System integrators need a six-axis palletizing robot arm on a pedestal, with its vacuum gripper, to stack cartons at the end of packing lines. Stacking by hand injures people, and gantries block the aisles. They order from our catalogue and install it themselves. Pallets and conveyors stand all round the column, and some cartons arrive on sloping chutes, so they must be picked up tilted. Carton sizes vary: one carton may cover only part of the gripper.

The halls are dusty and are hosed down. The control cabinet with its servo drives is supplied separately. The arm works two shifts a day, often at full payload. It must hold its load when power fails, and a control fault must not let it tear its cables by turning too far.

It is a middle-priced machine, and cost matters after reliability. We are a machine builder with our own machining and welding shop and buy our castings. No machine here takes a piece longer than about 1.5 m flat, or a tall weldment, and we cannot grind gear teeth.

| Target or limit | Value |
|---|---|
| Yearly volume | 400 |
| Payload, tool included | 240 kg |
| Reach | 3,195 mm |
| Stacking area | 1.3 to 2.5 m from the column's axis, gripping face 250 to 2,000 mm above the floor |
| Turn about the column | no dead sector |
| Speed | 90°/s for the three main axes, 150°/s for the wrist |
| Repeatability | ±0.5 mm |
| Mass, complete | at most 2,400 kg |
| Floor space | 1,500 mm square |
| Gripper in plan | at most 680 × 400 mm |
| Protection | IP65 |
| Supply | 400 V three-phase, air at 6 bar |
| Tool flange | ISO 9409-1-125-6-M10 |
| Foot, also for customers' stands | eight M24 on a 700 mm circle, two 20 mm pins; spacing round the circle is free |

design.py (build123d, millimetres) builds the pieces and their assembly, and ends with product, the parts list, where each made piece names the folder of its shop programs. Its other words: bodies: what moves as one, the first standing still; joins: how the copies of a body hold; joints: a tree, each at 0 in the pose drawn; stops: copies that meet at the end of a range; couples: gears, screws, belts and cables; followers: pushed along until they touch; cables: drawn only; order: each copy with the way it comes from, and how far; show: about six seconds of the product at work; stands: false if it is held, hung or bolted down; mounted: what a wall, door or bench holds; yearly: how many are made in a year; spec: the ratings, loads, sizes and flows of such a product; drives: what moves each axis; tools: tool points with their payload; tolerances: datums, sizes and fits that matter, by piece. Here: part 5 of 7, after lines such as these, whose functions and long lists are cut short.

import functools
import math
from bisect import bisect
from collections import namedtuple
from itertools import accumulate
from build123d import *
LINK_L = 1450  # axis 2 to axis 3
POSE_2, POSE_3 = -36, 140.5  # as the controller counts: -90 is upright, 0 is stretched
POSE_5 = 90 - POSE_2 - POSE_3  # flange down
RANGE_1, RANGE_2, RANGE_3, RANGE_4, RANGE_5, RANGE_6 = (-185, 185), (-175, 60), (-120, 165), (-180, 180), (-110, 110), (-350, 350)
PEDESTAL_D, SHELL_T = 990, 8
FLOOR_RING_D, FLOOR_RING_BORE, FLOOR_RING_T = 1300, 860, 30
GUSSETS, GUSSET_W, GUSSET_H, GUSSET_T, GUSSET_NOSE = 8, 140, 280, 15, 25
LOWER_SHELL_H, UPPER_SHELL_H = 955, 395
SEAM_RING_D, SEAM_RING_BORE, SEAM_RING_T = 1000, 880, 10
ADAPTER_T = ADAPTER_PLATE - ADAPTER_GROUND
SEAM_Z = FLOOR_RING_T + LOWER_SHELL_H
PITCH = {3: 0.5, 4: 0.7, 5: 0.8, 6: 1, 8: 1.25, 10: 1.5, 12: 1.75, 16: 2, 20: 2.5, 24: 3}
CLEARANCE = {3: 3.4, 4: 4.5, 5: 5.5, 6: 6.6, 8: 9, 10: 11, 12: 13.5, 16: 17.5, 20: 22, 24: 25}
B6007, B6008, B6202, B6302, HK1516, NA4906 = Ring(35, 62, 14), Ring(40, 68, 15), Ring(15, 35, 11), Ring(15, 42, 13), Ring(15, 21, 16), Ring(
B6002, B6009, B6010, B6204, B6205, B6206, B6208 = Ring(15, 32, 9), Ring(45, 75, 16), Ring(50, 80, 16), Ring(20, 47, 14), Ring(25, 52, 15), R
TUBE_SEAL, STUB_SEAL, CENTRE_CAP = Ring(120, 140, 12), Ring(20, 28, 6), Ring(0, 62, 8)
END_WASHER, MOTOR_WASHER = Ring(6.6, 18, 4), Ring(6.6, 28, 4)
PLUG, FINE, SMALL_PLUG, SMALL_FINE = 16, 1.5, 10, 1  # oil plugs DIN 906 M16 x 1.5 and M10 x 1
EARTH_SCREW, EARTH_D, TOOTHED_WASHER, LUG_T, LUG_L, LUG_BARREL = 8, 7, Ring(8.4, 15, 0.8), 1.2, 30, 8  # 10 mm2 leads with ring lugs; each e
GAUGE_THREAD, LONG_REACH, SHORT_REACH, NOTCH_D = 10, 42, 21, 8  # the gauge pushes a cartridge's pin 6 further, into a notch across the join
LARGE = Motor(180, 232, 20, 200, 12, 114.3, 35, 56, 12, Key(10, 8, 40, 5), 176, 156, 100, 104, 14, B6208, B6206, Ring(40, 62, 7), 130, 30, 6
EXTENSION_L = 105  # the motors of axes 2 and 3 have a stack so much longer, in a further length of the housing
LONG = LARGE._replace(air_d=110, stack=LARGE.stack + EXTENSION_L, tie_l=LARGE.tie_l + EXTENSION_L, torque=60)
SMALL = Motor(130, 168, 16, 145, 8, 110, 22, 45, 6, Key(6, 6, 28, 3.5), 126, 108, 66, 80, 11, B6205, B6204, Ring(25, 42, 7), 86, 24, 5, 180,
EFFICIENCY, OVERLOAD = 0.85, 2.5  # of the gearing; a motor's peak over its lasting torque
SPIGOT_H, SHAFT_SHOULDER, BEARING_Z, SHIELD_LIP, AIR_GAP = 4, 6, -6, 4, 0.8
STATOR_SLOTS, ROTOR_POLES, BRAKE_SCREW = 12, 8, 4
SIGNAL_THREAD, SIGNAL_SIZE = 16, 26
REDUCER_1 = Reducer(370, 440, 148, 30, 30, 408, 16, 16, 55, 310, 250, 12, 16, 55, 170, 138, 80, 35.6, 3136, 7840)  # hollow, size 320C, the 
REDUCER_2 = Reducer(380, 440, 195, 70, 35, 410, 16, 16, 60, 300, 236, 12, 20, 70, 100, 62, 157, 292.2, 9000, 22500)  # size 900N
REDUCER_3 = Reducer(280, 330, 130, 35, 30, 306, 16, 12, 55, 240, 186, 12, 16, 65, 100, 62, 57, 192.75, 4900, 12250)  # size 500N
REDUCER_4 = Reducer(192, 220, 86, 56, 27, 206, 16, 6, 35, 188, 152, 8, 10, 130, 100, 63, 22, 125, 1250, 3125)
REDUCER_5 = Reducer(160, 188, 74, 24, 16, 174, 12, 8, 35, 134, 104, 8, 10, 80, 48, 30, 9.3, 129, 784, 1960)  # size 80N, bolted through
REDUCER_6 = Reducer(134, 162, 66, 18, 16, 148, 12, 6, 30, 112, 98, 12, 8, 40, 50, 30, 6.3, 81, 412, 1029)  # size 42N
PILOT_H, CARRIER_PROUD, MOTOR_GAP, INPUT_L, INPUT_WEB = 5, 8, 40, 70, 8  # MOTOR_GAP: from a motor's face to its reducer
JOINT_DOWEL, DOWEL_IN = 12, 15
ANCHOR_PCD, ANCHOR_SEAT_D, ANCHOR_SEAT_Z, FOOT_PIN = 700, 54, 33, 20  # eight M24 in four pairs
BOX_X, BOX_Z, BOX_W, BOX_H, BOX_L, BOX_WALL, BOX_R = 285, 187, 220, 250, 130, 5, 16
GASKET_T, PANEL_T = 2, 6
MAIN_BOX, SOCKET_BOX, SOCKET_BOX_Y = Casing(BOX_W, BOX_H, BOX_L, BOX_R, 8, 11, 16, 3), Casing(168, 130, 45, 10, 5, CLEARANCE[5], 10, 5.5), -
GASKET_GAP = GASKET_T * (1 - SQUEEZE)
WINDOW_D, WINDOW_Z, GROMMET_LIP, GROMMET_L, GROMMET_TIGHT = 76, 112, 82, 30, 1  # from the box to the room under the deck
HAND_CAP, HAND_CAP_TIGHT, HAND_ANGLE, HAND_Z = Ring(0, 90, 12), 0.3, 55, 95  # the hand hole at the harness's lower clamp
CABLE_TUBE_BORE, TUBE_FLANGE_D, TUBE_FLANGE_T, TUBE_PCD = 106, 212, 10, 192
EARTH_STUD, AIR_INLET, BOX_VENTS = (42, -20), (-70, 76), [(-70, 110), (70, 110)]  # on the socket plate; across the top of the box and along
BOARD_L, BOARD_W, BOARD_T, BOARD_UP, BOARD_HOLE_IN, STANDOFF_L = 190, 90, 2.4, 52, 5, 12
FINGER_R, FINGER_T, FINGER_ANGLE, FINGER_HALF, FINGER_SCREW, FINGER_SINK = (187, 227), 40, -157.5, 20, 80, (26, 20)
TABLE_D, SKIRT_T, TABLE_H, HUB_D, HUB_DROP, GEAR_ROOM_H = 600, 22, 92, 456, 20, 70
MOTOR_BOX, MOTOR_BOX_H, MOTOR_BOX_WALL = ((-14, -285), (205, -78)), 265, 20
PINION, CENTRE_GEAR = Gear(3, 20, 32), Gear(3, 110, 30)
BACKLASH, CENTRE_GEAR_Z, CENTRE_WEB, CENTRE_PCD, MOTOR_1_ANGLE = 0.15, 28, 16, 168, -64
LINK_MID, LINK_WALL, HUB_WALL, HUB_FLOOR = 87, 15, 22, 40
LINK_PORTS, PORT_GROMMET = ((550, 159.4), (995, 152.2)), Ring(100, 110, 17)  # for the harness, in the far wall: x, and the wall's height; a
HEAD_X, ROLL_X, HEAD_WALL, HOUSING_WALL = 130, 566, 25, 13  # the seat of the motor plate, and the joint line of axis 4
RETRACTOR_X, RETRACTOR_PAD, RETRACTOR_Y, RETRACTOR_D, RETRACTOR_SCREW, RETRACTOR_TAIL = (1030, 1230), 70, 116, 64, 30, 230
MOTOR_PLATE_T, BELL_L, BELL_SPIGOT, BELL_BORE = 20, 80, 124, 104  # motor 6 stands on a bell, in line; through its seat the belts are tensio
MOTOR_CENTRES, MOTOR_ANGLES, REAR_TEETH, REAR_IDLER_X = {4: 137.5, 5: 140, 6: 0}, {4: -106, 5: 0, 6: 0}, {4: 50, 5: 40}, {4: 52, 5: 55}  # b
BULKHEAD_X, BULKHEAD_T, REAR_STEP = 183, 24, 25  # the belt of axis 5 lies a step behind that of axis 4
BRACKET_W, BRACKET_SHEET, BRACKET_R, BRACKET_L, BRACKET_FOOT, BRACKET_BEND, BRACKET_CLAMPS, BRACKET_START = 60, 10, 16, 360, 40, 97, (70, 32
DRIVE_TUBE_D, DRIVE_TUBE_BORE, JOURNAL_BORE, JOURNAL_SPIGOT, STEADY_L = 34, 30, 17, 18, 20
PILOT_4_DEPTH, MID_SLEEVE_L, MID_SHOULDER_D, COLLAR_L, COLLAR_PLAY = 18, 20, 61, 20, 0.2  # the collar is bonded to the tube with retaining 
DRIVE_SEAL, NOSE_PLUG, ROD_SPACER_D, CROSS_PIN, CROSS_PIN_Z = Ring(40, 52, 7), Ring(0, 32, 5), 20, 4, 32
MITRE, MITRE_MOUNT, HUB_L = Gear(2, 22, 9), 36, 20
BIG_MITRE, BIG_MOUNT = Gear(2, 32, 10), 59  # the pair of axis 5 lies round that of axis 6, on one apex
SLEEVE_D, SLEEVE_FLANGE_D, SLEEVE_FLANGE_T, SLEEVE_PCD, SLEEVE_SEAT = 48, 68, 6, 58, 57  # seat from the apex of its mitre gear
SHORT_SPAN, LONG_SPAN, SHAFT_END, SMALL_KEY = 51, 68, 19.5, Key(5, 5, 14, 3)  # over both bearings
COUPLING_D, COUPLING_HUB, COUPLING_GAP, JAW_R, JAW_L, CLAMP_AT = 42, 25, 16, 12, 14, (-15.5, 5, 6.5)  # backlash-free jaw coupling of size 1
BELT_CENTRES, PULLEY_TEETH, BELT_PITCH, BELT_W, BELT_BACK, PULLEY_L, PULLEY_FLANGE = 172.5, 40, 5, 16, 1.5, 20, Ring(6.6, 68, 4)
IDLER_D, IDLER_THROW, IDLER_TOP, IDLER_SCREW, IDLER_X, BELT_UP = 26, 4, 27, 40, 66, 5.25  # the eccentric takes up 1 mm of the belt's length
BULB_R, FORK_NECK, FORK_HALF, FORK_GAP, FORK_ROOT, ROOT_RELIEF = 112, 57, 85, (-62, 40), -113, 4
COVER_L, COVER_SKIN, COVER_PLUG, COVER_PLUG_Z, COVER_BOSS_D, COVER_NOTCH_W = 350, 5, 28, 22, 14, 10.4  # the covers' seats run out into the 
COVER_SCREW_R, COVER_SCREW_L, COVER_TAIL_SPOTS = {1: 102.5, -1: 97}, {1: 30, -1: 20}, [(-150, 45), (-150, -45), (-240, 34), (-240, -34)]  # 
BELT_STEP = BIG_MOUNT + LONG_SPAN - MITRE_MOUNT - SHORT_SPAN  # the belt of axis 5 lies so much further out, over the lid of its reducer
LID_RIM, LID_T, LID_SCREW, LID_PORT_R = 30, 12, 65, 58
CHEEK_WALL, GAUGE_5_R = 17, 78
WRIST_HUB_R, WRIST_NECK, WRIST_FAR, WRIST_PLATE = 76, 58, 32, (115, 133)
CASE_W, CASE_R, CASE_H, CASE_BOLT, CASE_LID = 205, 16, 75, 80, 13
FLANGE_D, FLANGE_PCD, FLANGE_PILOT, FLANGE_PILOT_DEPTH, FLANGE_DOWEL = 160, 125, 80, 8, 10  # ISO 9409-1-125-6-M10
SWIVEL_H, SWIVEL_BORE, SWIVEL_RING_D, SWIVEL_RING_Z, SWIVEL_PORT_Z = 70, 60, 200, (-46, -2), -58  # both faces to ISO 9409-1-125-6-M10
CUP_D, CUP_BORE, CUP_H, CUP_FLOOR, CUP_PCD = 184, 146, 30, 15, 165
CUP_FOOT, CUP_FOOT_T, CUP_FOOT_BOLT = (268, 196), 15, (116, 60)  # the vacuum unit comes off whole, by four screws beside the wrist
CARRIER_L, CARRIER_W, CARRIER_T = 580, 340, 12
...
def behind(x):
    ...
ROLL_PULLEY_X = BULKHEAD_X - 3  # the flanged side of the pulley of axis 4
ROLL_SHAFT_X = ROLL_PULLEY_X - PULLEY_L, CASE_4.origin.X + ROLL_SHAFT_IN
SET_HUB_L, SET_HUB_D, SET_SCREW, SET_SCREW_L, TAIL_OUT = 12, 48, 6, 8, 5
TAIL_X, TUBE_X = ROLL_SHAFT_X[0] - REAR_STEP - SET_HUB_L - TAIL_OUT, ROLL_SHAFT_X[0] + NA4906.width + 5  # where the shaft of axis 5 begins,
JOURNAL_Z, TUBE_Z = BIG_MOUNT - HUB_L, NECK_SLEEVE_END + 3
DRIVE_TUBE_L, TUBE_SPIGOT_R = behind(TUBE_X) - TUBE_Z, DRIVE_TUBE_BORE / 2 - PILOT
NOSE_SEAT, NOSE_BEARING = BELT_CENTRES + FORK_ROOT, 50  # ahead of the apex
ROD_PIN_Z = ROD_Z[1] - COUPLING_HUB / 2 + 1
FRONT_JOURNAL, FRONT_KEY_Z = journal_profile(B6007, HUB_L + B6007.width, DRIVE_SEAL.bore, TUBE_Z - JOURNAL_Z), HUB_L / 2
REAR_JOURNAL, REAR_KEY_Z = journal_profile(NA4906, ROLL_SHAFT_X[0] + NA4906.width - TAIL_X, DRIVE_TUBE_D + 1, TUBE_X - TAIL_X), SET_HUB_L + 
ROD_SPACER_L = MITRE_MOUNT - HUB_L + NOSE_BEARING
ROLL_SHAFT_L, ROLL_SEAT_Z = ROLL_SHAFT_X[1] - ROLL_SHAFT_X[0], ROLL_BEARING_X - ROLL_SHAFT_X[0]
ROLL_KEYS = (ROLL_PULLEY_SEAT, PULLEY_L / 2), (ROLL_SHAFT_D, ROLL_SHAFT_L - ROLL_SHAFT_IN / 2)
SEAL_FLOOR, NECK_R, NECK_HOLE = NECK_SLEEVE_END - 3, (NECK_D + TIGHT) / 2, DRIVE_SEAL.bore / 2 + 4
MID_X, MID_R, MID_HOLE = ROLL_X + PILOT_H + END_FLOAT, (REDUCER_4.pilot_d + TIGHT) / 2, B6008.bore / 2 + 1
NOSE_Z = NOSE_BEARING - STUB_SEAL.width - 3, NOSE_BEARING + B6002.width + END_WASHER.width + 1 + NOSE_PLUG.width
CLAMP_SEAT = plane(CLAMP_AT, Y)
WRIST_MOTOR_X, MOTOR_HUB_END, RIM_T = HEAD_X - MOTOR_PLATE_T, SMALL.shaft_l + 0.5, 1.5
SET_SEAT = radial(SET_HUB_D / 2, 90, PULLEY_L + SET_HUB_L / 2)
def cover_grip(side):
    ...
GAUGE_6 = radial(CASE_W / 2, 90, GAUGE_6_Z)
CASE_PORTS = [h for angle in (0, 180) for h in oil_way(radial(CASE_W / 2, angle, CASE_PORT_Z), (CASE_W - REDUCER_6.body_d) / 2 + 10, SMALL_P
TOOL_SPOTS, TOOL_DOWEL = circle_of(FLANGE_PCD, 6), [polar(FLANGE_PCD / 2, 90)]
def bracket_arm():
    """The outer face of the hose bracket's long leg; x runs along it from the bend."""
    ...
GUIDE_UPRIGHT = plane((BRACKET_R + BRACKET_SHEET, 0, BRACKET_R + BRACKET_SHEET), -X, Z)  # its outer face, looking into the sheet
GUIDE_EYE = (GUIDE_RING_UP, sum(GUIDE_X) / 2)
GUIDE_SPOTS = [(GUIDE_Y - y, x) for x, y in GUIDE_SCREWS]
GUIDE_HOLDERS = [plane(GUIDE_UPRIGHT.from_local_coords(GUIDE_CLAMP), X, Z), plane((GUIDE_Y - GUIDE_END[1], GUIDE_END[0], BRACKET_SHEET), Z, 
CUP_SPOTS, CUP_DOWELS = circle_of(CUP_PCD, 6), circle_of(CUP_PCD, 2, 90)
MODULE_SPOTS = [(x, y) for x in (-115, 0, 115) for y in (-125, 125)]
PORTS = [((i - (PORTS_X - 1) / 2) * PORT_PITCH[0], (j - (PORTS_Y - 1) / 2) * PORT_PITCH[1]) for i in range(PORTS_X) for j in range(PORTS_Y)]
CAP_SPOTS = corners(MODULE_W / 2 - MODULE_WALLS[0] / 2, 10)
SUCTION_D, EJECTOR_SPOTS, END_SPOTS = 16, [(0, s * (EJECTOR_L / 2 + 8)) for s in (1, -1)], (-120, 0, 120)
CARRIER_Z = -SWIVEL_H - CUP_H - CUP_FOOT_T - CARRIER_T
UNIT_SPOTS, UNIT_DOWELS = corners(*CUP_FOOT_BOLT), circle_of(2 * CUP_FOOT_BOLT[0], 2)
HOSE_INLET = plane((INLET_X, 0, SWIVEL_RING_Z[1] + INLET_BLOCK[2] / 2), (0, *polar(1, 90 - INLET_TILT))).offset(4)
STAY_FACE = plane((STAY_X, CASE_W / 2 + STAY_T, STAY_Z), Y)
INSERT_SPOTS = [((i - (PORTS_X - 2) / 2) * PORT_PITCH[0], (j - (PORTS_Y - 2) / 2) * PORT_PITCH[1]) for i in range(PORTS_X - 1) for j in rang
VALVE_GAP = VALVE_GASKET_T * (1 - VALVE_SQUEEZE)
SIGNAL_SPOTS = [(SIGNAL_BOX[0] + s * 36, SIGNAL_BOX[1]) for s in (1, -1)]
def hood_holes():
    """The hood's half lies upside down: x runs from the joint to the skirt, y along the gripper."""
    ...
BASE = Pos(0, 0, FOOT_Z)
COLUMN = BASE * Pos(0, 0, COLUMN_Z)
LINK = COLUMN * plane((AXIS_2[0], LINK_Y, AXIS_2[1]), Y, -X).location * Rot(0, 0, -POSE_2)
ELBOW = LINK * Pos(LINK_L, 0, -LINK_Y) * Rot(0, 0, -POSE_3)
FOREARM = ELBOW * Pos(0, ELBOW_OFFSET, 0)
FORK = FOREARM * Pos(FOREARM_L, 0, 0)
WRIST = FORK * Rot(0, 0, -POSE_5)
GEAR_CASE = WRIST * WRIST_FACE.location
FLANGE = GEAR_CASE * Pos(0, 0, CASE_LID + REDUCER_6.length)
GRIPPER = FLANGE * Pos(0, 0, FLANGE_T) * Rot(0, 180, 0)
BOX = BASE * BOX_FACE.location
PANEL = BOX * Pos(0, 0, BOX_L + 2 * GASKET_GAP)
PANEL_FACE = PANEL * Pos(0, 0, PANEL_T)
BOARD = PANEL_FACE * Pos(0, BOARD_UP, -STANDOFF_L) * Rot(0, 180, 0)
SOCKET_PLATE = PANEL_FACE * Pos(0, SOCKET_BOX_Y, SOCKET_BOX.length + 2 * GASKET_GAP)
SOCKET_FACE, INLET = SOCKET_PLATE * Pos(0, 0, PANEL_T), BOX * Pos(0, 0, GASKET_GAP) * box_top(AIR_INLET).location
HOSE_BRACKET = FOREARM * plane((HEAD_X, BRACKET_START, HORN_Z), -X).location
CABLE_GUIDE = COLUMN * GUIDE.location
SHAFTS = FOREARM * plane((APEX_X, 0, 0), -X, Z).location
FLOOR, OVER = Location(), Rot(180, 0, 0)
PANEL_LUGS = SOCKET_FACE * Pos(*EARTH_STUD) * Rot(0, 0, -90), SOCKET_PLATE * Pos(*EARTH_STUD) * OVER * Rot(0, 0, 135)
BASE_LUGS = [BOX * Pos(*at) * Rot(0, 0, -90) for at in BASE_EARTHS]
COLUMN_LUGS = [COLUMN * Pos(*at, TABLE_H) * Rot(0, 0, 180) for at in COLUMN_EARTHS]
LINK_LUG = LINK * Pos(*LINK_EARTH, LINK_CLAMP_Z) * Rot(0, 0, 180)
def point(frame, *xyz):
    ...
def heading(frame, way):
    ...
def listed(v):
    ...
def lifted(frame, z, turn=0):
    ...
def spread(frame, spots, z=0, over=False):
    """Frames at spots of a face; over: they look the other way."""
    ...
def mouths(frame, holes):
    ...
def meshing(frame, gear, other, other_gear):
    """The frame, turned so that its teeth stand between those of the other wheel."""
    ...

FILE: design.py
# ================================================================ Assembly
PLACES, BODIES, JOINS, GROUPS, JOINTS, COUPLES, STOPS, FOLLOWERS, DRIVES, PLUGS = {}, {"base": []}, [], [], [], [], [], [], [], {}

SCREWS = {"Cap screw": "ISO4762", "Sunk screw": "ISO10642", "Button screw": "ISO7380", "Anchor bolt": "ISO4017"}


def fit(piece, body, place):
    PLACES.setdefault(piece, []).append(place)
    name = f"{piece}-{len(PLACES[piece])}"
    BODIES.setdefault(body, []).append(name)
    return name


def join(names, others, how="press"):
    JOINS.extend([a, b, how] for a in names for b in others)


def hinge(name, on, moves, frame, way=Z, limits=None, pose=0, **more):
    JOINTS.append({"name": name, "type": "hinge", "on": on, "moves": moves, "at": listed(frame.position), "axis": listed(heading(frame, way)), **({"range": [v - pose for v in limits]} if limits else {}), **more})


def couple(follows, drive, between, **more):
    COUPLES.append({"follows": follows, "drive": drive, "between": between, **more})


class Bench:
    """What is put together at one place, step by step. A way is given in the frame of the piece that comes."""

    def __init__(self, body, name=None):
        self.body, self.name, self.steps = body, name, []

    def step(self, names, frame, way, travel):
        self.steps.append({"put": names, "from": listed(heading(frame, way)), "travel": travel} if self.steps else {"put": names})
        return names

    def put(self, piece, places, way=Z, travel=0, to=(), how="press", body=None):
        places = places if isinstance(places, list) else [places]
        names = self.step([fit(piece, body or self.body, p) for p in places], places[0], way, travel)
        join(names, to, how)
        return names

    def unit(self, parts, way=Z, travel=0):
        return self.step([fit(*part) for part in parts], parts[0][2], way, travel)

    def take(self, bench, frame, way, travel):
        GROUPS.append({"group": bench.name, "steps": bench.steps})
        self.step(["@" + bench.name], frame, way, travel)

    def screw(self, d, length, places, kind="Cap screw", body=None):
        return self.put(f"{kind} M{d}x{length}", places, Z, length + 5, body=body)

    def dowel(self, d, length, faces, to, body=None):
        """Pins that stand half out of a face."""
        return self.put(f"Dowel {d}x{length}", [lifted(f, -length / 2) for f in faces], Z, length, to, body=body)

    def clocking_pin(self, r, output, carrier, body):
        self.put(f"Diamond pin {dowel_d(r)}", spread(output, output_dowel(r), r.length - DOWEL_IN), Z, 2 * DOWEL_IN, [carrier], body=body)

    def key(self, key, shaft_d, shaft, z, to, body=None):
        return self.put(f"Key {key.w}x{key.h}x{key.length}", shaft * key_seat(key, shaft_d, z).plane.location, Z, 20, to, body=body)

    def bearing(self, size, place, way, travel, shaft_body, housing_body):
        inner, outer = self.unit([(f"Bearing {size} inner ring", shaft_body, place), (f"Bearing {size} outer ring", housing_body, place)], way, travel)
        return [inner], [outer]

    def end_washer(self, piece, face, body=None, length=16):
        """Draws a hub onto the end of its shaft."""
        self.put(piece, face, Z, 20, body=body)
        self.screw(6, length, lifted(face, END_WASHER.width), "Sunk screw", body)

    def plugs(self, frame, holes):
        for mouth, hole in zip(mouths(frame, holes), holes):
            self.put("Oil plug" if hole.thread == PLUG else "Small oil plug", mouth, Z, 20)

    def zero_cartridge(self, frame, on, reach=LONG_REACH):
        self.put("Zero cartridge" if reach == LONG_REACH else "Short zero cartridge", frame * on.location, Z, reach + 5)

    def earth_lug(self, face):
        """A ring lug on a toothed washer, which bites into the bare metal; gives the lug's top."""
        self.put("Toothed washer", face, Z, 20)
        self.put("Earth lug", lifted(face, TOOTHED_WASHER.width), Z, 20)
        return lifted(face, TOOTHED_WASHER.width + LUG_T)

    def earth_point(self, face, length=12):
        self.screw(EARTH_SCREW, length, self.earth_lug(face))

    def coupling_hub(self, piece, place, shaft, body):
        """Clamped on its keyed shaft, with the jaws outward."""
        hub = self.put(piece, place, Z, 40, shaft, "clamp", body)
        self.screw(5, 16, place * CLAMP_SEAT.location, body=body)
        return hub

    def tensioned_belt(self, piece, name, floor, teeth, idler_x, spacer=None):
        """A belt over its tensioner, which stands on the floor or on a spacer (piece, length); gives belt and roller."""
        idler, step = floor * Pos(*idler_spot(teeth, idler_x)), spacer[1] if spacer else 0
        if spacer:
            self.put(spacer[0], idler * Pos(-IDLER_THROW, 0), Z, 80)
        _, roller = self.unit([("Tensioner hub", self.body, lifted(idler, step)), ("Tensioner roller", name, lifted(idler, step + BELT_UP - 1))], Z, 70)
        self.screw(6, IDLER_SCREW, idler * Pos(-IDLER_THROW, 0, step + IDLER_TOP), "Sunk screw")
        hinge(name, self.body, name, idler)
        return self.put(piece, lifted(floor, step + BELT_UP), Z, 100)[0], roller


def servomotor(axis, m, frame, shaft, body, plug_turn):
    """A motor with its key in; shaft is the frame of its rotor."""
    size, z, rotor_body = "Small" if m is SMALL else "Large", levels(m), f"rotor {axis}"
    length, extra = ("Long", EXTENSION_L) if m is LONG else (size, 0)
    (front, rear), back = ("6205", "6204") if m is SMALL else ("6208", "6206"), lifted(frame, -extra)
    rotor, flange, cover, motor = Bench(rotor_body, f"rotor {axis}"), Bench(body, f"motor {axis} flange"), Bench(body, f"motor {axis} cover"), Bench(body, f"motor {axis}")
    spindle = motor.spindle = rotor.put(f"{length} motor shaft", shaft)
    magnets = rotor.put(f"{length} magnet rotor", shaft, -Z, 220 + extra, spindle)
    front_inner, front_outer = rotor.bearing(front, lifted(shaft, BEARING_Z - m.front.width), Z, 90, rotor_body, body)
    housing = motor.put(f"{size} motor housing", back)
    core, _ = motor.unit([(f"{length} stator core", body, frame), (f"{length} stator winding", body, frame)], Z, 160)
    join([core], housing, "glue")  # a press fit would let go in the warm aluminium
    if extra:
        motor.put("Motor extension", lifted(frame, -m.flange_t), Z, extra + 10, [core], "glue")
    motor.put(f"{size} motor shield", back, -Z, 60, housing)
    motor.take(rotor, frame, Z, 260 + extra)
    plate = flange.put(f"{size} motor flange", frame)
    flange.put(f"{size} shaft seal", lifted(frame, SPIGOT_H) * OVER, -Z, 20, plate)  # its lip looks toward the oil
    motor.take(flange, frame, Z, 90)
    join(front_outer, plate)
    rear_inner, _ = motor.bearing(rear, lifted(shaft, z.bearing - m.rear.width), -Z, 90, rotor_body, body)
    join(front_inner + rear_inner, spindle)
    motor.put(f"{size} wave spring", lifted(frame, z.brake), -Z, 80)
    motor.put(f"{size} brake magnet", back, -Z, 70)
    motor.screw(BRAKE_SCREW, 16, spread(frame, brake_spots(m), z.brake - 6, True))
    motor.put(f"{size} brake armature", lifted(shaft, -extra), -Z, 80, spindle, body=rotor_body)
    motor.put("Resolver rotor", lifted(shaft, z.tail), -Z, 30, spindle, body=rotor_body)
    cover.put("Resolver stator", lifted(frame, z.tail), Z, 50, cover.put(f"{size} motor cover", back), "glue")
    motor.take(cover, frame, -Z, 50)
    motor.put(f"{length} through bolt", spread(frame, tie_spots(m), z.end - m.cover_t, True), Z, m.tie_l + 5)
    for piece, socket, plug in zip(("Power connector" if m is SMALL else "Large power connector", "Signal connector"), socket_planes(m), (m.plug, SIGNAL_SIZE)):
        place = lifted(frame * socket.location, 0, plug_turn)
        motor.put(piece, place, Z, 20)
        PLUGS.setdefault(axis, []).append((body, point(place, 0, -2 * plug, plug / 2 + 4), heading(place, Y)))
    motor.key(m.key, m.shaft_d, shaft, motor_key_z(m), spindle, rotor_body)
    hinge(f"motor {axis}", "forearm" if axis == 6 else body, rotor_body, frame)  # rotor 6 lies on axis 4, and turns with it
    r, speed = AXES[axis]
    given = round(m.torque * r.ratio * EFFICIENCY * (CENTRE_GEAR.teeth / PINION.teeth if axis == 1 else 1), -2)
    DRIVES.append({"joint": f"axis {axis}", "by": [core, magnets[0]], "rated": min(r.rated, given), "peak": min(r.peak, OVERLOAD * given), "speed": speed, "brake": True, **({"with": "axis 4"} if axis > 4 else {})})
    return motor


def mount_motor(bench, motor, m, frame, travel):
    bench.take(motor, frame, -Z, travel)
    bench.screw(m.screw, motor_screw_l(m), spread(frame, motor_spots(m), -m.flange_t, True))


def case_screws(bench, r, case):
    bench.screw(r.screw, r.screw_l, spread(case, case_spots(r), r.spigot + r.flange_t))


def arm_joint(bench, axis, r, case, output, motor_frame, plug_turn):
    """Reducer and motor of axis 2 or 3; the output is fixed to the link arm."""
    gearing = Bench("link arm", f"reducer {axis}")
    _, carrier = gearing.unit([(f"Reducer {axis} case", bench.body, case), (f"Reducer {axis} output", "link arm", output)])
    gearing.put("Sealing cap", lifted(output, r.length + PILOT_H - CENTRE_CAP.width), Z, 20, [carrier])
    gearing.clocking_pin(r, output, carrier, "link arm")
    bench.take(gearing, case, Z, 80)
    case_screws(bench, r, case)
    motor, gear_place = servomotor(axis, LONG, motor_frame, motor_frame, bench.body, plug_turn), lifted(motor_frame, MOTOR_GAP)
    gear = motor.put(f"Reducer {axis} input gear", gear_place, Z, 60, body=f"rotor {axis}")
    motor.screw(LARGE.end_screw, 75, lifted(gear_place, INPUT_L), body=f"rotor {axis}")
    mount_motor(bench, motor, LARGE, motor_frame, 200)
    couple(f"motor {axis}", f"axis {axis}", gear + [carrier], ratio=r.ratio if axis == 3 else -r.ratio, unit=True)


def cartridge(name, kind, housing, shaft, body, turning):
    """A stub shaft on two bearings in its sleeve, with its lip seal, both keys and its mitre gear; the seal's lip looks toward the oil."""
    bench, span = Bench(turning, name), kind.span
    stub = bench.put("Short stub shaft" if span == SHORT_SPAN else "Long stub shaft", shaft)
    far_inner, far_outer = bench.bearing("6202", lifted(shaft, MITRE_MOUNT + span - B6202.width), Z, 40, turning, body)
    bench.key(SMALL_KEY, B6002.bore, shaft, stub_keys(span)[1], stub)
    case = bench.put(kind.name, housing, -Z, 130, body=body)
    bench.put("Stub shaft seal", lifted(housing, STUB_SEAL_Z), -Z, 45, case, body=body)
    inner, outer = bench.bearing("6002", lifted(shaft, MITRE_MOUNT), -Z, 40, turning, body)
    bench.key(SMALL_KEY, B6002.bore, shaft, stub_keys(span)[0], stub)
    join(inner + far_inner, stub)
    join(outer + far_outer, case)
    gear = bench.put("Large mitre gear", lifted(shaft, MITRE_MOUNT - BIG_MOUNT), -Z, 30) if kind is CROSS_SLEEVE else bench.put("Mitre gear", shaft, -Z, 30)
    bench.end_washer("End washer", lifted(shaft, MITRE_MOUNT - HUB_L) * OVER)
    return bench, case, gear


def mount_cartridge(bench, unit, kind, housing, travel, body=None):
    bench.take(unit, housing, Z, travel)
    bench.screw(4, 16, spread(housing, kind.spots, kind.seat + SLEEVE_FLANGE_T), body=body)


AXES = {1: (REDUCER_1, 105), 2: (REDUCER_2, 101), 3: (REDUCER_3, 107), 4: (REDUCER_4, 170), 5: (REDUCER_5, 173), 6: (REDUCER_6, 242)}  # reducer, degrees a second


def build_pedestal(site):
    ring = site.put("Floor ring", FLOOR)
    below = ring
    for piece, z, height, lid in (("Lower shell", FLOOR_RING_T, LOWER_SHELL_H, "Seam ring"), ("Upper shell", SEAM_Z + SEAM_RING_T, UPPER_SHELL_H, "Top plate")):
        far = site.put(piece, lifted(FLOOR, z), Z, 50, below, "weld")
        near = site.put(piece, lifted(FLOOR, z, 180), Y, 700, below + far, "weld")
        if below is ring:
            for k in range(GUSSETS):
                place = lifted(FLOOR, z, 360 * (k + 0.5) / GUSSETS) * Plane.XZ.location * Pos(PEDESTAL_D / 2, 0, -GUSSET_T / 2)
                site.put("Gusset", place, X, 200, ring + (far if k < GUSSETS / 2 else near), "weld")
        below = site.put(lid, lifted(FLOOR, z + height), Z, 50, far + near, "weld")
    plate = site.put("Adapter plate", lifted(BASE, -ADAPTER_T), Z, 50, below, "weld")
    site.dowel(FOOT_PIN, 50, spread(BASE, FOOT_PINS), plate)


def build_turntable(site):
    r, case = REDUCER_1, COLUMN * CASE_1.location
    table, reducer = Bench("column", "turntable"), Bench("centre gear", "reducer 1")
    _, carrier, sleeve_in = reducer.unit([("Reducer 1 case", "column", case), ("Reducer 1 output", "base", case), ("Reducer 1 input", "centre gear", case)])
    reducer.clocking_pin(r, case, carrier, "base")
    wheel_place = lifted(COLUMN, CENTRE_GEAR_Z)
    wheel = reducer.put("Centre gear", wheel_place, Z, 30)
    reducer.screw(8, 30, spread(wheel_place, circle_of(CENTRE_PCD, 8), CENTRE_WEB))
    column = table.put("Column", COLUMN)
    table.put("Tube seal", lifted(COLUMN, GEAR_ROOM_H), -Z, 110, column)
    table.take(reducer, case, Z, 100)
    table.screw(r.screw, r.screw_l, spread(case, [p for p in case_spots(r) if p not in FINGER_SPOTS], r.spigot + r.flange_t))
    finger = table.put("Stop finger", lifted(BASE, FINGER_Z, FINGER_ANGLE), -Z, 90)
    table.screw(r.screw, FINGER_SCREW, spread(case, FINGER_SPOTS, r.spigot + r.flange_t + FINGER_T - FINGER_SINK[1]))
    base, stop, track = Bench("base", "base frame"), Bench("trailing stop", "trailing stop"), lifted(BASE * TRACK.location, 0, TRACK_MIDDLE)
    frame = base.put("Base", BASE)
    dog = stop.put("Trailing stop", track)
    dampers = [stop.put("Crash damper", track * end.location, Z, 20) for end in DOG_ENDS]
    base.take(stop, track, Z, 150)
    table.take(base, BASE, -Z, 200)
    hinge("trailing stop", "base", "trailing stop", track, Z, (-DOG_TRAVEL, DOG_TRAVEL), lifts_off=True)
    STOPS.extend({"joint": "trailing stop", "at": at, "between": damper + frame} for at, damper in zip(JOINTS[-1]["range"], dampers))
    FOLLOWERS.append({"joint": "trailing stop", "between": dog + finger, "pushed": True})
    under = BASE * UNDER_DECK.location
    table.screw(r.out_screw, r.out_l, spread(under, output_spots(r)), body="base")
    tube = Bench("base", "cable tube")
    tube.put("Tube flange", under * OVER, -Z, 30, tube.put("Cable tube", under * OVER), "weld")
    table.take(tube, under, Z, 430)
    table.screw(8, 25, spread(under, circle_of(TUBE_PCD, 4), TUBE_FLANGE_T), body="base")
    table.put("Harness clamp", BASE * DECK_HOLDER.location, Z, 20, body="base")
    site.take(table, BASE, Z, 60)
    for pair in zip(ANCHORS[::2], ANCHORS[1::2]):
        site.put("Washer M24", spread(BASE, pair, ANCHOR_SEAT_Z), Z, 20)
        site.screw(24, 70, spread(BASE, pair, ANCHOR_SEAT_Z + 4), "Anchor bolt")
    site.zero_cartridge(BASE, GAUGE_1)
    site.put("Drain plug", BASE * DRAIN.location, Z, 20)
    site.put("Hand hole cap", BASE * HAND_HOLE.offset(-HAND_CAP.width - 7).location, Z, 30, frame)
    site.body, frame = "column", COLUMN * MOTOR_1.location
    shaft = meshing(frame, PINION, wheel_place, CENTRE_GEAR)
    motor = servomotor(1, LARGE, frame, shaft, "column", 180)
    stalk = Bench("rotor 1", "pinion")
    pinion = stalk.put("Column pinion", shaft)
    join(stalk.bearing("6010", lifted(shaft, PINION_BEARING_Z), -Z, 200, "rotor 1", "column")[0], pinion)
    motor.take(stalk, shaft, Z, 60)
    motor.screw(LARGE.end_screw, 180, lifted(shaft, PINION_SEAT), body="rotor 1")
    site.put("Pinion quill", frame, -Z, 210)
    site.screw(8, 30, spread(frame, QUILL_SPOTS, QUILL_TOP, True), "Sunk screw")
    mount_motor(site, motor, LARGE, frame, 260)
    site.plugs(COLUMN, ear_port_holes() + plug_holes(OIL_FILL_1, [(0, 0)], MOTOR_BOX_WALL))
    site.put("Harness clamp", COLUMN * TABLE_HOLDER.location, Z, 20)
    for place in COLUMN_LUGS:
        site.earth_point(place)
    hinge("centre gear", "column", "centre gear", COLUMN)
    couple("centre gear", "axis 1", [sleeve_in, carrier], ratio=-r.ratio, unit=True)
    couple("motor 1", "centre gear", pinion + wheel, ratio=CENTRE_GEAR.teeth / PINION.teeth)


def build_link_arm(site):
    r, link = REDUCER_2, Bench("link arm", "link arm")
    arm_joint(site, 2, r, COLUMN * CASE_2.location, lifted(LINK, -r.length), COLUMN * MOTOR_2.location, 180)
    casting = link.put("Link arm", LINK)
    for on in LINK_GAUGES:
        link.put("Zero cartridge", LINK * on.location, Z, 180)
    link.put("Hose clamp", spread(LINK, LINK_CLAMPS, LINK_CLAMP_Z), Z, 20)
    link.put("Harness clamp", spread(LINK, LINK_HOLDERS, LINK_CLAMP_Z), Z, 20)
    link.put("Port grommet", [LINK * Pos(x, 0, z) for x, z in LINK_PORTS], Z, 30, casting)
    link.earth_point(LINK_LUG)
    site.take(link, LINK, Z, 400)
    site.screw(r.out_screw, r.out_l, spread(LINK, output_spots(r), HUB_FLOOR), body="link arm")


def build_cable_guide(site):
    guide = Bench("column", "cable guide")
    plate = guide.put("Cable guide", CABLE_GUIDE)
    guide.put("Guide ring", CABLE_GUIDE * GUIDE_UPRIGHT.location * Pos(*GUIDE_EYE) * OVER, Z, 30, plate)
    for on in GUIDE_HOLDERS:
        guide.put("Harness clamp", CABLE_GUIDE * on.location, Z, 20)
    site.take(guide, CABLE_GUIDE, Z, 60)
    site.screw(10, 25, spread(CABLE_GUIDE, GUIDE_SPOTS, BRACKET_SHEET))


def build_shafts(fork, casting):
    """The tube of axis 5 and the rod of axis 6 go in through the root of the fork; gives their mitre gears."""
    neck, tube, rod, nose = Bench("forearm", "neck sleeve"), Bench("drive shaft 5", "drive tube"), Bench("rotor 6", "drive rod"), Bench("forearm", "nose cap")
    holder = neck.put("Neck sleeve", SHAFTS)
    neck.put("Drive seal", lifted(SHAFTS, SEAL_FLOOR - DRIVE_SEAL.width), -Z, 30, holder)
    fork.take(neck, SHAFTS, -Z, 400)
    join(holder, casting)
    middle, seat = Bench("forearm", "middle sleeve"), FOREARM * plane((MID_X, 0, 0), X).location
    support = middle.put("Middle sleeve", seat)
    join(middle.bearing("6008", seat, -Z, 30, "drive shaft 5", "forearm")[1], support)  # the tube's collar slides in it as the forearm warms
    fork.take(middle, seat, -Z, 40)
    join(support, casting)
    pipe, front, rear = tube.put("Drive tube", lifted(SHAFTS, TUBE_Z)), lifted(SHAFTS, JOURNAL_Z), lifted(SHAFTS, behind(TAIL_X)) * OVER
    steady, halfway = Bench("drive shaft 5", "steady bush"), lifted(SHAFTS, TUBE_Z + DRIVE_TUBE_L // 2)
    bush = steady.put("Steady bush", halfway)
    steady.put("Bush O ring", lifted(halfway, STEADY_L / 2), Z, 20, bush)
    tube.take(steady, halfway, -Z, 600)
    join(bush, pipe)
    tube.put("Tube collar", lifted(seat, (B6008.width - COLLAR_L) / 2), -Z, 430, pipe, "glue")
    journals = [tube.put(piece, place, -Z, 30, pipe, "weld") for piece, place in (("Front journal", front), ("Rear journal", rear))]
    for place, journal in zip((front, rear), journals):
        tube.put("Needle bearing", place, -Z, 20, journal)
    inner, outer = tube.bearing("6007", lifted(SHAFTS, BIG_MOUNT), -Z, 40, "drive shaft 5", "forearm")
    tube.key(SMALL_KEY, B6007.bore, front, FRONT_KEY_Z, journals[0])
    hollow = tube.put("Hollow mitre gear", SHAFTS, -Z, 30, journals[0])
    fork.take(tube, SHAFTS, -Z, 1540)
    join(inner, journals[0])
    join(outer, holder)
    bar = rod.put("Drive rod", SHAFTS)
    pinned = rod.put("Pinned mitre gear", SHAFTS, -Z, 100)
    rod.put(f"Dowel {CROSS_PIN}x28", SHAFTS * radial(-14, 0, CROSS_PIN_Z).location, Z, 35, bar + pinned)
    fork.take(rod, SHAFTS, -Z, 1560)
    ahead = FOREARM * plane((APEX_X, 0, 0), X).location
    fork.put("Rod spacer", lifted(ahead, NOSE_BEARING - ROD_SPACER_L), Z, 100, body="rotor 6")
    cap = nose.put("Nose cap", ahead)
    nose.put("Stub shaft seal", lifted(ahead, NOSE_Z[0]), -Z, 20, cap)
    join(nose.bearing("6002", lifted(ahead, NOSE_BEARING), Z, 30, "rotor 6", "forearm")[1], cap)
    fork.take(nose, ahead, Z, 260)
    fork.screw(4, 16, spread(ahead, WIDE_SPOTS, NOSE_SEAT + SLEEVE_FLANGE_T))
    fork.end_washer("End washer", lifted(ahead, NOSE_BEARING + B6002.width), "rotor 6")
    fork.put("Nose plug", lifted(ahead, NOSE_Z[1] - NOSE_PLUG.width), Z, 20, cap)
    hinge("drive shaft 5", "forearm", "drive shaft 5", SHAFTS)
    return {5: hollow, 6: pinned}


def build_wrist(arm):
    """The forearm with its shafts and both belt drives, and in its fork the wrist housing with axis 6."""
    hand, fork, gearing = Bench("wrist", "wrist housing"), Bench("forearm", "in-line wrist"), Bench("wrist", "reducer 6")
    housing = hand.put("Wrist housing", WRIST)
    hand.plugs(WRIST, WRIST_PORTS)
    spindle = WRIST * plane((0, 0, 0), X).location
    unit, _, last_gear = cartridge("cartridge of axis 6", LONG_SLEEVE, spindle, spindle, "wrist", "input 6")
    r, seat = REDUCER_6, lifted(GEAR_CASE, CASE_LID)
    gear_in, = unit.put("Reducer 6 input", seat, Z, 30)
    unit.screw(6, 20, lifted(spindle, MITRE_MOUNT + LONG_SPAN + SHAFT_END + INPUT_WEB))
    mount_cartridge(hand, unit, LONG_SLEEVE, spindle, 140)
    hand.dowel(8, 20, spread(GEAR_CASE, CASE_DOWELS), housing)
    hand.put("Gear case", GEAR_CASE, Z, 80)
    hand.screw(10, 35, spread(GEAR_CASE, CASE_SPOTS, WRIST_PLATE[0] - WRIST_PLATE[1], True))
    hand.zero_cartridge(GEAR_CASE, GAUGE_6, SHORT_REACH)
    hand.plugs(GEAR_CASE, CASE_PORTS)
    _, carrier = gearing.unit([("Reducer 6 case", "wrist", seat), ("Reducer 6 output", "flange", seat)])
    gearing.clocking_pin(r, seat, carrier, "flange")
    hand.take(gearing, seat, Z, 120)
    case_screws(hand, r, seat)
    hand.put("Tool flange", FLANGE, Z, 30, body="flange")
    hand.screw(r.out_screw, r.out_l, spread(FLANGE, output_spots(r), output_grip(r)), body="flange")
    hinge("input 6", "wrist", "input 6", spindle)
    couple("input 6", "axis 6", [gear_in, carrier], ratio=r.ratio, unit=True)

    body = fork.put("Forearm", FOREARM)
    drivers = build_shafts(fork, body)
    fork.take(hand, WRIST, X, 220)
    r, seat, inlet = REDUCER_5, FORK * CASE_5.location, Bench("forearm", "lid of reducer 5")
    _, carrier = fork.unit([("Reducer 5 case", "forearm", seat), ("Reducer 5 output", "wrist", WRIST * CASE_5.location)], -Z, 110)
    fork.screw(r.out_screw, r.out_l, spread(WRIST * CASE_5.location, output_spots(r), r.length - output_grip(r), True), body="wrist")
    lid = lifted(FORK, CASE_5.origin.Z - r.spigot)
    shell = inlet.put("Reducer lid", lid)
    inlet.put("Stub shaft seal", lifted(lid, LID_ROOF), -Z, 40, shell)
    inner, outer = inlet.bearing("6302", lifted(lid, LID_BEARING), Z, 30, "input 5", "forearm")
    join(outer, shell)
    gear_in = inlet.put("Reducer 5 input", seat, Z, 70, inner, body="input 5")
    inlet.key(SMALL_KEY, B6302.bore, seat, -INPUT_5_OUT - SHAFT_END / 2, gear_in, "input 5")
    fork.take(inlet, lid, Z, 80)
    fork.screw(r.screw, LID_SCREW, spread(lid, case_spots(r), LID_RIM))
    fork.plugs(lid, LID_PORTS)
    fork.zero_cartridge(FOREARM, GAUGE_5, SHORT_REACH)
    hinge("input 5", "forearm", "input 5", FORK)
    couple("input 5", "axis 5", gear_in + [carrier], ratio=-r.ratio, unit=True)
    trunnion = WRIST * plane((0, 0, 0), -Z).location
    unit, journal, gear = cartridge("trunnion", TRUNNION, trunnion, trunnion, "wrist", "trunnion shaft")
    mount_cartridge(fork, unit, TRUNNION, trunnion, 130, "wrist")
    inner, outer = fork.bearing("6009", lifted(trunnion, FORK_HALF - B6009.width), Z, 60, "wrist", "forearm")
    join(inner, journal)
    join(outer, body)
    hinge("trunnion shaft", "wrist", "trunnion shaft", trunnion)
    couple("trunnion shaft", "input 6", gear + last_gear, ratio=-1)

    # The belt of axis 5 runs in the far cheek, that of axis 6 in the near one.
    for axis, side, kind, mount, turn, driven, far_frame, spacer, cover, seal in ((5, 1, CROSS_SLEEVE, BIG_MOUNT, 180 / BIG_MITRE.teeth, "input 5", FORK, ("Tensioner spacer", BELT_STEP), "Deep cheek cover", "Far cheek gasket"),
                                                                                  (6, -1, TRUNNION, MITRE_MOUNT, 90, "trunnion shaft", trunnion, None, "Cheek cover", "Cheek gasket")):
        apex, name = FOREARM * plane((APEX_X, 0, 0), Z * side).location, f"cross shaft {axis}"
        cross = lifted(apex, mount - MITRE_MOUNT)
        unit, _, second = cartridge(f"cross cartridge {axis}", kind, cross, lifted(cross, 0, turn), "forearm", name)
        mount_cartridge(fork, unit, kind, cross, 90)
        hubs = {name: lifted(apex, mount + kind.span, turn), driven: lifted(far_frame, mount + kind.span)}
        pulleys = [fork.put("Pulley", hub, Z, 40, body=turning)[0] for turning, hub in hubs.items()]
        band, roller = fork.tensioned_belt("Belt", f"idler {axis}", lifted(apex, FORK_HALF), PULLEY_TEETH, IDLER_X, spacer)
        for turning, hub in hubs.items():
            fork.end_washer("Pulley flange", lifted(hub, PULLEY_L), turning)
        face = FOREARM * cheek(side, out=GASKET_GAP).location
        fork.put(seal, lifted(face, -(GASKET_GAP + GASKET_T) / 2), Z, 80)
        shell = fork.put(cover, face, Z, 80)
        fork.screw(4, COVER_SCREW_L[side], spread(face, cover_spots(side), cover_grip(side)))
        if side < 0:
            fork.put("Cover plug", face * Pos(GAUGE_5_R, 0, COVER_PLUG_Z), Z, 30, shell)
        hinge(name, "forearm", name, cross)
        couple(name, driven, pulleys, belt=band)
        couple(f"idler {axis}", name, [roller, pulleys[0]], belt=band)
        couple("drive shaft 5" if axis == 5 else "motor 6", name, drivers[axis] + second, ratio=-side)
    fork.plugs(FOREARM, FORK_PORTS)
    arm.take(fork, FOREARM, X, 500)
    for seat in spread(FOREARM * FLUTE_SEAT.location, output_spots(REDUCER_4)):
        arm.screw(REDUCER_4.out_screw, REDUCER_4.out_l, seat, body="forearm")

def build_forearm(site):
    arm, roll, gearing = Bench("elbow", "arm"), Bench("input 4", "roll shaft"), Bench("elbow", "reducer 4")
    housing, spindle = arm.put("Elbow housing", FOREARM), FOREARM * plane((ROLL_SHAFT_X[0], 0, 0), X).location
    quill = roll.put("Roll shaft", spindle)
    inner, outer = roll.bearing("6010", lifted(spindle, ROLL_SEAT_Z), Z, ROLL_SHAFT_L, "input 4", "elbow")
    for d, z in ROLL_KEYS:
        roll.key(SMALL_KEY, d, spindle, z, quill)
    wheels = {4: roll.put("Roll pulley", lifted(spindle, PULLEY_L) * OVER, Z, 30, quill, "glue")}  # keyed, with retaining compound
    arm.take(roll, spindle, -Z, 700)
    join(inner, quill)
    join(outer, housing)
    r, seat = REDUCER_4, FOREARM * CASE_4.location
    _, carrier, gear_in = gearing.unit([("Reducer 4 case", "elbow", seat), ("Reducer 4 output", "forearm", seat), ("Reducer 4 input", "input 4", seat)])
    gearing.clocking_pin(r, seat, carrier, "forearm")
    arm.take(gearing, seat, Z, 70)
    arm.screw(r.screw, r.screw_l, spread(seat, case_spots(r), r.spigot + CASE_4_GRIP))
    hinge("input 4", "elbow", "input 4", spindle)
    couple("input 4", "axis 4", [gear_in, carrier], ratio=-r.ratio, unit=True)
    build_wrist(arm)
    tail, turning = lifted(SHAFTS, behind(TAIL_X)), "drive shaft 5"
    inner, outer = arm.bearing("NA4906", spindle, -Z, 100, turning, "input 4")  # its rings slide in each other as the forearm warms
    join(inner, ["Rear journal-1"])
    join(outer, quill)
    arm.key(SMALL_KEY, NA4906.bore, tail * OVER, REAR_KEY_Z, ["Rear journal-1"], turning)
    hub = lifted(SHAFTS, behind(ROLL_PULLEY_X - REAR_STEP))
    wheels[5] = arm.put("Tube pulley", hub, Z, 80, body=turning)
    arm.put("Set screw", hub * SET_SEAT.offset((NA4906.bore - SET_HUB_D) / 2 + SET_SCREW_L).location, Z, 15, body=turning)
    belts = {axis: arm.tensioned_belt(f"Motor belt {axis}", f"motor idler {axis}", FOREARM * rear_belt(axis).location, teeth, REAR_IDLER_X[axis], ("Short tensioner spacer", REAR_STEP) if axis == 5 else None) for axis, teeth in REAR_TEETH.items()}
    jaws = arm.put("Coupling hub", lifted(tail, 2), Z, 40, body="rotor 6")
    arm.put(f"Dowel {CROSS_PIN}x40", SHAFTS * radial(-20, 0, ROD_PIN_Z).location, Z, 50, jaws + ["Drive rod-1"], body="rotor 6")
    arm.put("Coupling spider", lifted(tail, 2 + COUPLING_HUB), Z, 20, jaws, body="rotor 6")
    plate = FOREARM * HEAD_FACE.offset(-MOTOR_PLATE_T).location
    arm.dowel(8, 20, spread(plate, PLATE_DOWELS, MOTOR_PLATE_T, True), housing)
    arm.put("Motor plate", plate, -Z, 320)
    arm.screw(8, 35, spread(plate, PLATE_SPOTS, 0, True))
    for axis, driven in ((4, "input 4"), (5, turning)):
        frame, (band, roller) = plate * Pos(*MOTOR_SPOTS[axis]) * Rot(0, 0, -90), belts[axis]
        motor = servomotor(axis, SMALL, frame, frame, "elbow", 180 * (axis == 5))
        wheel = motor.put(f"Motor pulley {axis}", frame, Z, 50, body=f"rotor {axis}")
        motor.end_washer("Motor washer", lifted(frame, MOTOR_HUB_END), f"rotor {axis}")
        mount_motor(arm, motor, SMALL, frame, 90)
        couple(f"motor {axis}", driven, wheel + wheels[axis], belt=band)
        couple(f"motor idler {axis}", f"motor {axis}", [roller] + wheel, belt=band)
    bell, frame = lifted(plate, -BELL_L), lifted(plate, -BELL_L, 90)
    arm.put("Motor bell", bell, -Z, 60)
    motor = servomotor(6, SMALL, frame, frame, "elbow", 180)
    motor.coupling_hub("Motor coupling hub", lifted(frame, SMALL.shaft_l - COUPLING_HUB), motor.spindle, "rotor 6")
    arm.take(motor, frame, -Z, 90)
    arm.screw(SMALL.screw, motor_screw_l(SMALL) + BELL_L, spread(frame, motor_spots(SMALL), -SMALL.flange_t, True))
    arm.plugs(FOREARM, drum_port_holes())
    r = REDUCER_3
    arm_joint(arm, 3, r, FOREARM * CASE_3.location, LINK * Pos(LINK_L, 0, -r.length), FOREARM * MOTOR_3.location, 180)
    arm.put("Hose bracket", HOSE_BRACKET, Z, 20)
    arm.screw(8, 25, spread(FOREARM * HEAD_FACE.location, LUG_SPOTS, -BRACKET_SHEET, True))
    arm.put("Hose clamp", spread(HOSE_BRACKET * bracket_arm().location, [(x, 0) for x in BRACKET_CLAMPS]), Z, 20)
    for piece, on in zip(("Hose clamp", "Harness clamp"), HEAD_HOLDERS):
        arm.put(piece, FOREARM * on.location, Z, 20)
    arm.put("Hose retractor", FOREARM, Y, 30, body="forearm")
    arm.screw(6, 16, spread(FOREARM * plane((0, RETRACTOR_PAD + 6, 0), Y).location, [(x, z) for x in RETRACTOR_X for z in (-RETRACTOR_SCREW, RETRACTOR_SCREW)]), body="forearm")
    site.take(arm, LINK, -Z, 260)
    site.screw(r.out_screw, r.out_l, spread(LINK * Pos(LINK_L, 0), output_spots(r), HUB_FLOOR), body="link arm")


def build_gripper(site):
    site.body, carrier = "flange", lifted(GRIPPER, CARRIER_Z)
    site.dowel(FLANGE_DOWEL, 20, spread(GRIPPER, TOOL_DOWEL, 0, True), ["Tool flange-1"])
    rotor, _ = site.unit([("Swivel rotor", "flange", GRIPPER), ("Swivel stator", "wrist", GRIPPER)], -Z, 90)
    site.screw(8, 16, GRIPPER * STAY_FACE.location, body="wrist")
    adapter = lifted(GRIPPER, -SWIVEL_H)
    site.dowel(FLANGE_DOWEL, 20, spread(adapter, TOOL_DOWEL, 0, True), [rotor])
    cup = site.put("Gripper adapter", adapter, -Z, 30)
    site.screw(10, 100, spread(adapter, TOOL_SPOTS, -CUP_FLOOR, True))
    site.dowel(8, 20, spread(adapter, CUP_DOWELS, -CUP_H, True), cup)
    foot, unit = lifted(carrier, CARRIER_T), Bench("flange", "vacuum unit")
    site.put("Adapter foot", foot, -Z, 30)
    site.screw(8, 30, spread(foot, CUP_SPOTS, 0, True), "Sunk screw")
    unit.dowel(8, 20, spread(foot, UNIT_DOWELS), unit.put("Carrier plate", carrier))
    for turn, hand in ((0, "right"), (180, "left")):
        side = lifted(carrier, 0, turn)
        frame, module, valves = side * Pos(MODULE_X, 0, -MODULE_H / 2), Bench("flange", f"{hand} module"), Bench("flange", f"{hand} valves")
        floor = lifted(frame, MODULE_WALLS[2] - MODULE_H / 2)
        valves.put("Channel insert", lifted(floor, VALVE_GAP))
        valves.put("Valve gasket", lifted(floor, (VALVE_GAP - VALVE_GASKET_T) / 2), -Z, 20)
        valves.put("Valve ball", spread(floor, PORTS, BALL_D / 2), -Z, 20)
        housing = module.put("Vacuum housing", frame)
        module.take(valves, frame, Y, MODULE_L + 10)
        module.screw(5, 20, spread(frame, INSERT_SPOTS, -MODULE_H / 2, True), "Sunk screw")
        for s in (1, -1):
            end = frame * plane((0, s * MODULE_L / 2, 0), Y * s).location
            module.put("End cap", end, Z, 20)
            module.screw(5, 20, spread(end, CAP_SPOTS, END_CAP_T), "Sunk screw")
        module.put("Foam pad", lifted(frame, -MODULE_H / 2 - FOAM_T), -Z, 30, housing, "glue")
        unit.take(module, frame, -Z, 40)
        unit.screw(6, 20, spread(frame, MODULE_SPOTS, MODULE_H / 2 + CARRIER_T))
        ejector = side * Pos(EJECTOR_X, 0, CARRIER_T)
        unit.put("Ejector", ejector, Z, 30)
        unit.screw(5, 16, spread(ejector, EJECTOR_SPOTS, 6))
        end = side * plane((CARRIER_L / 2, 0, 0), X).location
        unit.put("Hood end", end, Z, 20)
        unit.screw(5, 20, spread(end, [(y, CARRIER_T / 2) for y in END_SPOTS], HOOD_END_T))
    site.take(unit, carrier, -Z, 130)
    site.screw(10, 25, spread(foot, UNIT_SPOTS, CUP_FOOT_T))
    top = lifted(GRIPPER, HOOD_TOP)
    near, far = (top * plane((0, 0, 0), -Z, Y * s).location for s in (-1, 1))
    half = Bench("flange", "near hood half")
    half.put("Clinch nut", spread(top, SIGNAL_SPOTS, -HOOD_SHEET, True), Z, 10, half.put("Hood half", near))
    half.put("Signal box", top * Pos(*SIGNAL_BOX), Z, 20)
    half.screw(4, 12, spread(top, SIGNAL_SPOTS, 6))
    half.put("Grommet", top * Pos(-HOSE_HOLE_X, 0), Y, 40)
    site.put("Grommet", top * Pos(HOSE_HOLE_X, 0), Z, 60)  # the ejectors' air leaves here
    site.take(half, near, X, 200)
    site.put("Hood half", far, X, 200)
    for frame in (near, far):
        screws = mouths(frame, [h for h in hood_holes() if h.d == CLEARANCE[4]])
        site.screw(4, 10, screws[:-2], "Button screw")
        site.screw(4, 10, screws[-2:], "Button screw")
    site.put("Hose coupling", GRIPPER * HOSE_INLET.location, Z, 20, body="wrist")


def build_connector_box(site):
    site.body, panel, sockets, box = "base", Bench("base", "connector panel"), Bench("base", "socket plate"), Bench("base", "connector box")
    plate = panel.put("Connector panel", PANEL)
    panel.put("Standoff", spread(PANEL_FACE, [(u, v + BOARD_UP) for u, v in BOARD_SPOTS], 0, True), -Z, 20, plate)
    panel.put("Resolver board", BOARD, Z, 20)
    panel.screw(3, 8, spread(BOARD, BOARD_SPOTS, BOARD_T))
    sockets.put("Socket plate", SOCKET_PLATE)
    for piece, socket in zip(("Motor cable socket", "Data cable socket"), SOCKETS):
        sockets.put(piece, SOCKET_FACE * Pos(*socket.at), Z, 30)
        sockets.screw(4, 10, spread(SOCKET_FACE, socket_spots(socket, socket.at), 4))
    sockets.earth_point(PANEL_LUGS[0], 20)
    sockets.put("Earth nut", sockets.earth_lug(PANEL_LUGS[1]), Z, 20)
    step = PANEL_FACE * Pos(0, SOCKET_BOX_Y)
    panel.put("Socket gasket", lifted(step, (GASKET_GAP - GASKET_T) / 2), Z, 20)
    panel.put("Socket box", lifted(step, GASKET_GAP), Z, 20)
    panel.put("Socket gasket", lifted(SOCKET_PLATE, -(GASKET_GAP + GASKET_T) / 2), Z, 20)
    panel.take(sockets, SOCKET_PLATE, Z, 30)
    panel.screw(SOCKET_BOX.screw, 60, spread(SOCKET_FACE, box_spots(SOCKET_BOX)))
    shell = lifted(BOX, GASKET_GAP)
    box.put("Connector box", shell)
    box.put("Air inlet", INLET, Z, 30)
    box.put("Lock nut", lifted(INLET, -BOX_WALL) * OVER, Z, 20)
    box.put("Box vent", [shell * box_top(at).location for at in BOX_VENTS], Z, 20)
    for place in BASE_LUGS:
        site.earth_point(place)
    site.put("Harness grommet", BOX * Pos(0, WINDOW_Z - BOX_Z), Z, 160, ["Base-1"])
    site.put("Box gasket", lifted(BOX, (GASKET_GAP - GASKET_T) / 2), Z, 140)
    site.take(box, BOX, Z, 140)
    site.put("Box gasket", lifted(PANEL, -(GASKET_GAP + GASKET_T) / 2), Z, 20)
    site.take(panel, PANEL, Z, 40)
    site.screw(8, BOX_L + 20, spread(PANEL_FACE, box_spots(MAIN_BOX)))


def build():
    hinge("axis 1", "base", "column", COLUMN, Z, RANGE_1)
    hinge("axis 2", "column", "link arm", LINK, -Z, RANGE_2, POSE_2)
    hinge("axis 3", "link arm", "elbow", ELBOW, -Z, RANGE_3, POSE_3)
    hinge("axis 4", "elbow", "forearm", FOREARM * Pos(ROLL_X, 0), X, RANGE_4)
    hinge("axis 5", "forearm", "wrist", FORK, -Z, RANGE_5, POSE_5)
    hinge("axis 6", "wrist", "flange", FLANGE, Z, RANGE_6)
    site = Bench("base")
    for stage in (build_pedestal, build_turntable, build_cable_guide, build_link_arm, build_forearm, build_gripper, build_connector_box):
        stage(site)
    return GROUPS + site.steps


ORDER = build()


def placed(piece, shape):
    return [place * shape for place in PLACES[piece]]


# ================================================================ Pieces
ORANGE, BLACK = "#e8560f paint", "black paint"
STEEL, C45, ALLOY, GEAR_STEEL, IRON, A356 = "mild steel S235", "steel C45", "alloy steel 42CrMo4", "case-hardening steel 16MnCr5", "ductile iron", "aluminium A356"
BAR, EXTRUDED = "aluminium 6061-T6", "aluminium 6063-T6"
MADE = {
    **dict.fromkeys(("Floor ring", "Lower shell", "Gusset", "Seam ring", "Upper shell", "Top plate", "Adapter plate", "Hose bracket", "Cable guide"), (STEEL, BLACK)),
    **dict.fromkeys(("Stop finger", "Trailing stop"), ("structural steel S355", "steel")), "Pinion quill": (C45, "steel"), "Reducer lid": (BAR, "aluminium"),
    "Base": (IRON, BLACK), "Column": (IRON, ORANGE), "Link arm": (IRON, ORANGE), "Elbow housing": (A356, ORANGE),
    "Forearm": (A356, ORANGE), "Wrist housing": (A356, ORANGE),
    "Connector box": (EXTRUDED, "grey paint"), "Socket box": (BAR, "grey paint"), **dict.fromkeys(("Connector panel", "Socket plate"), (STEEL, "grey paint")),
    **dict.fromkeys(("Box gasket", "Socket gasket"), ("rubber EPDM", "black rubber")), "Resolver board": ("FR4", "green plastic"),
    "Cable tube": ("structural steel S355", "steel"), "Tube flange": (STEEL, "steel"), **dict.fromkeys(("Centre gear", "Column pinion"), (GEAR_STEEL, "steel")),
    **{f"{size} motor {part}": (stuff, BLACK) for size in ("Large", "Small") for part, stuff in (("flange", BAR), ("housing", EXTRUDED), ("cover", BAR))},
    **{f"{size} motor {part}": kind for size in ("Large", "Small") for part, kind in (("shield", (BAR, "aluminium")), ("shaft", (C45, "steel")))},
    **dict.fromkeys(("Cross sleeve", "Trunnion sleeve", "Long sleeve", "Neck sleeve", "Nose cap", "Roll shaft", "Rod spacer", "Tube collar", "Long motor shaft"), (C45, "steel")), **dict.fromkeys(("Short stub shaft", "Long stub shaft"), (ALLOY, "steel")),
    **dict.fromkeys(("Drive tube", "Front journal", "Rear journal"), ("structural steel S355", "steel")), "Drive rod": ("hardened shaft steel", "steel"), "Steady bush": ("acetal (POM)", "white plastic"),
    **dict.fromkeys(("Cheek gasket", "Far cheek gasket"), ("rubber NBR", "black rubber")), **dict.fromkeys(("Cheek cover", "Deep cheek cover"), (A356, ORANGE)),
    **dict.fromkeys(("Pulley flange", "Middle sleeve"), (BAR, "aluminium")), "Motor plate": (BAR, BLACK), **dict.fromkeys(("Motor bell", "Motor extension"), (EXTRUDED, BLACK)),
    "Gear case": (BAR, "#f0a040 paint"), "Tool flange": (ALLOY, "steel"),
    **dict.fromkeys(("Gripper adapter", "Adapter foot", "Carrier plate", "End cap"), (BAR, "aluminium")), "Vacuum housing": (EXTRUDED, "aluminium"), "Channel insert": ("acetal (POM)", "white plastic"),
    **dict.fromkeys(("Foam pad", "Valve gasket"), ("foam", "black foam")), "Hood half": ("aluminium 5052-H32", "#55585e paint"), "Hood end": (BAR, "#55585e paint"),
}


def inside_threads(holes):
    return [{"male": False, "d": h.thread, "pitch": h.pitch, "from": listed(h.at), "to": listed(h.at + h.along * h.thread_depth)} for h in holes if h.thread]


def stud(d, length, pitch=0, z=0):
    return [{"male": True, "d": d, "pitch": pitch or PITCH[d], "from": [0, 0, z], "to": [0, 0, z - length]}]


def bought(name, grams, material="steel", finish=None, threads=None):
    return {"bought": name, "grams": round(grams, 1), "material": material, "finish": finish or material, **({"threads": threads} if threads else {})}


def reducer_parts(axis, size, inlet, inlet_kg, inlet_threads=None):
    r = AXES[axis][0]
    name = f"cycloidal reducer size {size}, ratio {r.ratio}, {r.rated} Nm, with main bearings and seal{' and a zero notch' * (r in NOTCH_ANGLES)}"
    return {f"Reducer {axis} case": bought(name, 400 * (r.kg - inlet_kg), finish=ORANGE if axis in (2, 3, 4) else "blackened steel"), f"Reducer {axis} output": bought(name, 600 * (r.kg - inlet_kg), threads=inside_threads(output_threads(r))),
            f"Reducer {axis} {inlet}": bought(name, 1000 * inlet_kg, threads=inlet_threads)}


def stack_parts(size, m, kilowatts, emf, core, copper, rotor):
    frameless = f"frameless servomotor {m.stator_d} x {m.stack}, 400 V, {m.torque} Nm at standstill, {kilowatts} kW at 3,000 rpm, {OVERLOAD * m.torque:g} Nm peak, wound for a back-EMF of {emf} mV/rpm, with thermistor"
    return {f"{size} stator core": bought(frameless, core), f"{size} stator winding": bought(frameless, copper, "copper"), f"{size} magnet rotor": bought(frameless, rotor),
            f"{size} through bolt": bought(f"motor through bolt M{m.tie} x {m.tie_l}, socket head", 0.0065 * m.tie ** 2 * m.tie_l, finish="blackened steel", threads=stud(m.tie, 24, z=24 - m.tie_l))}
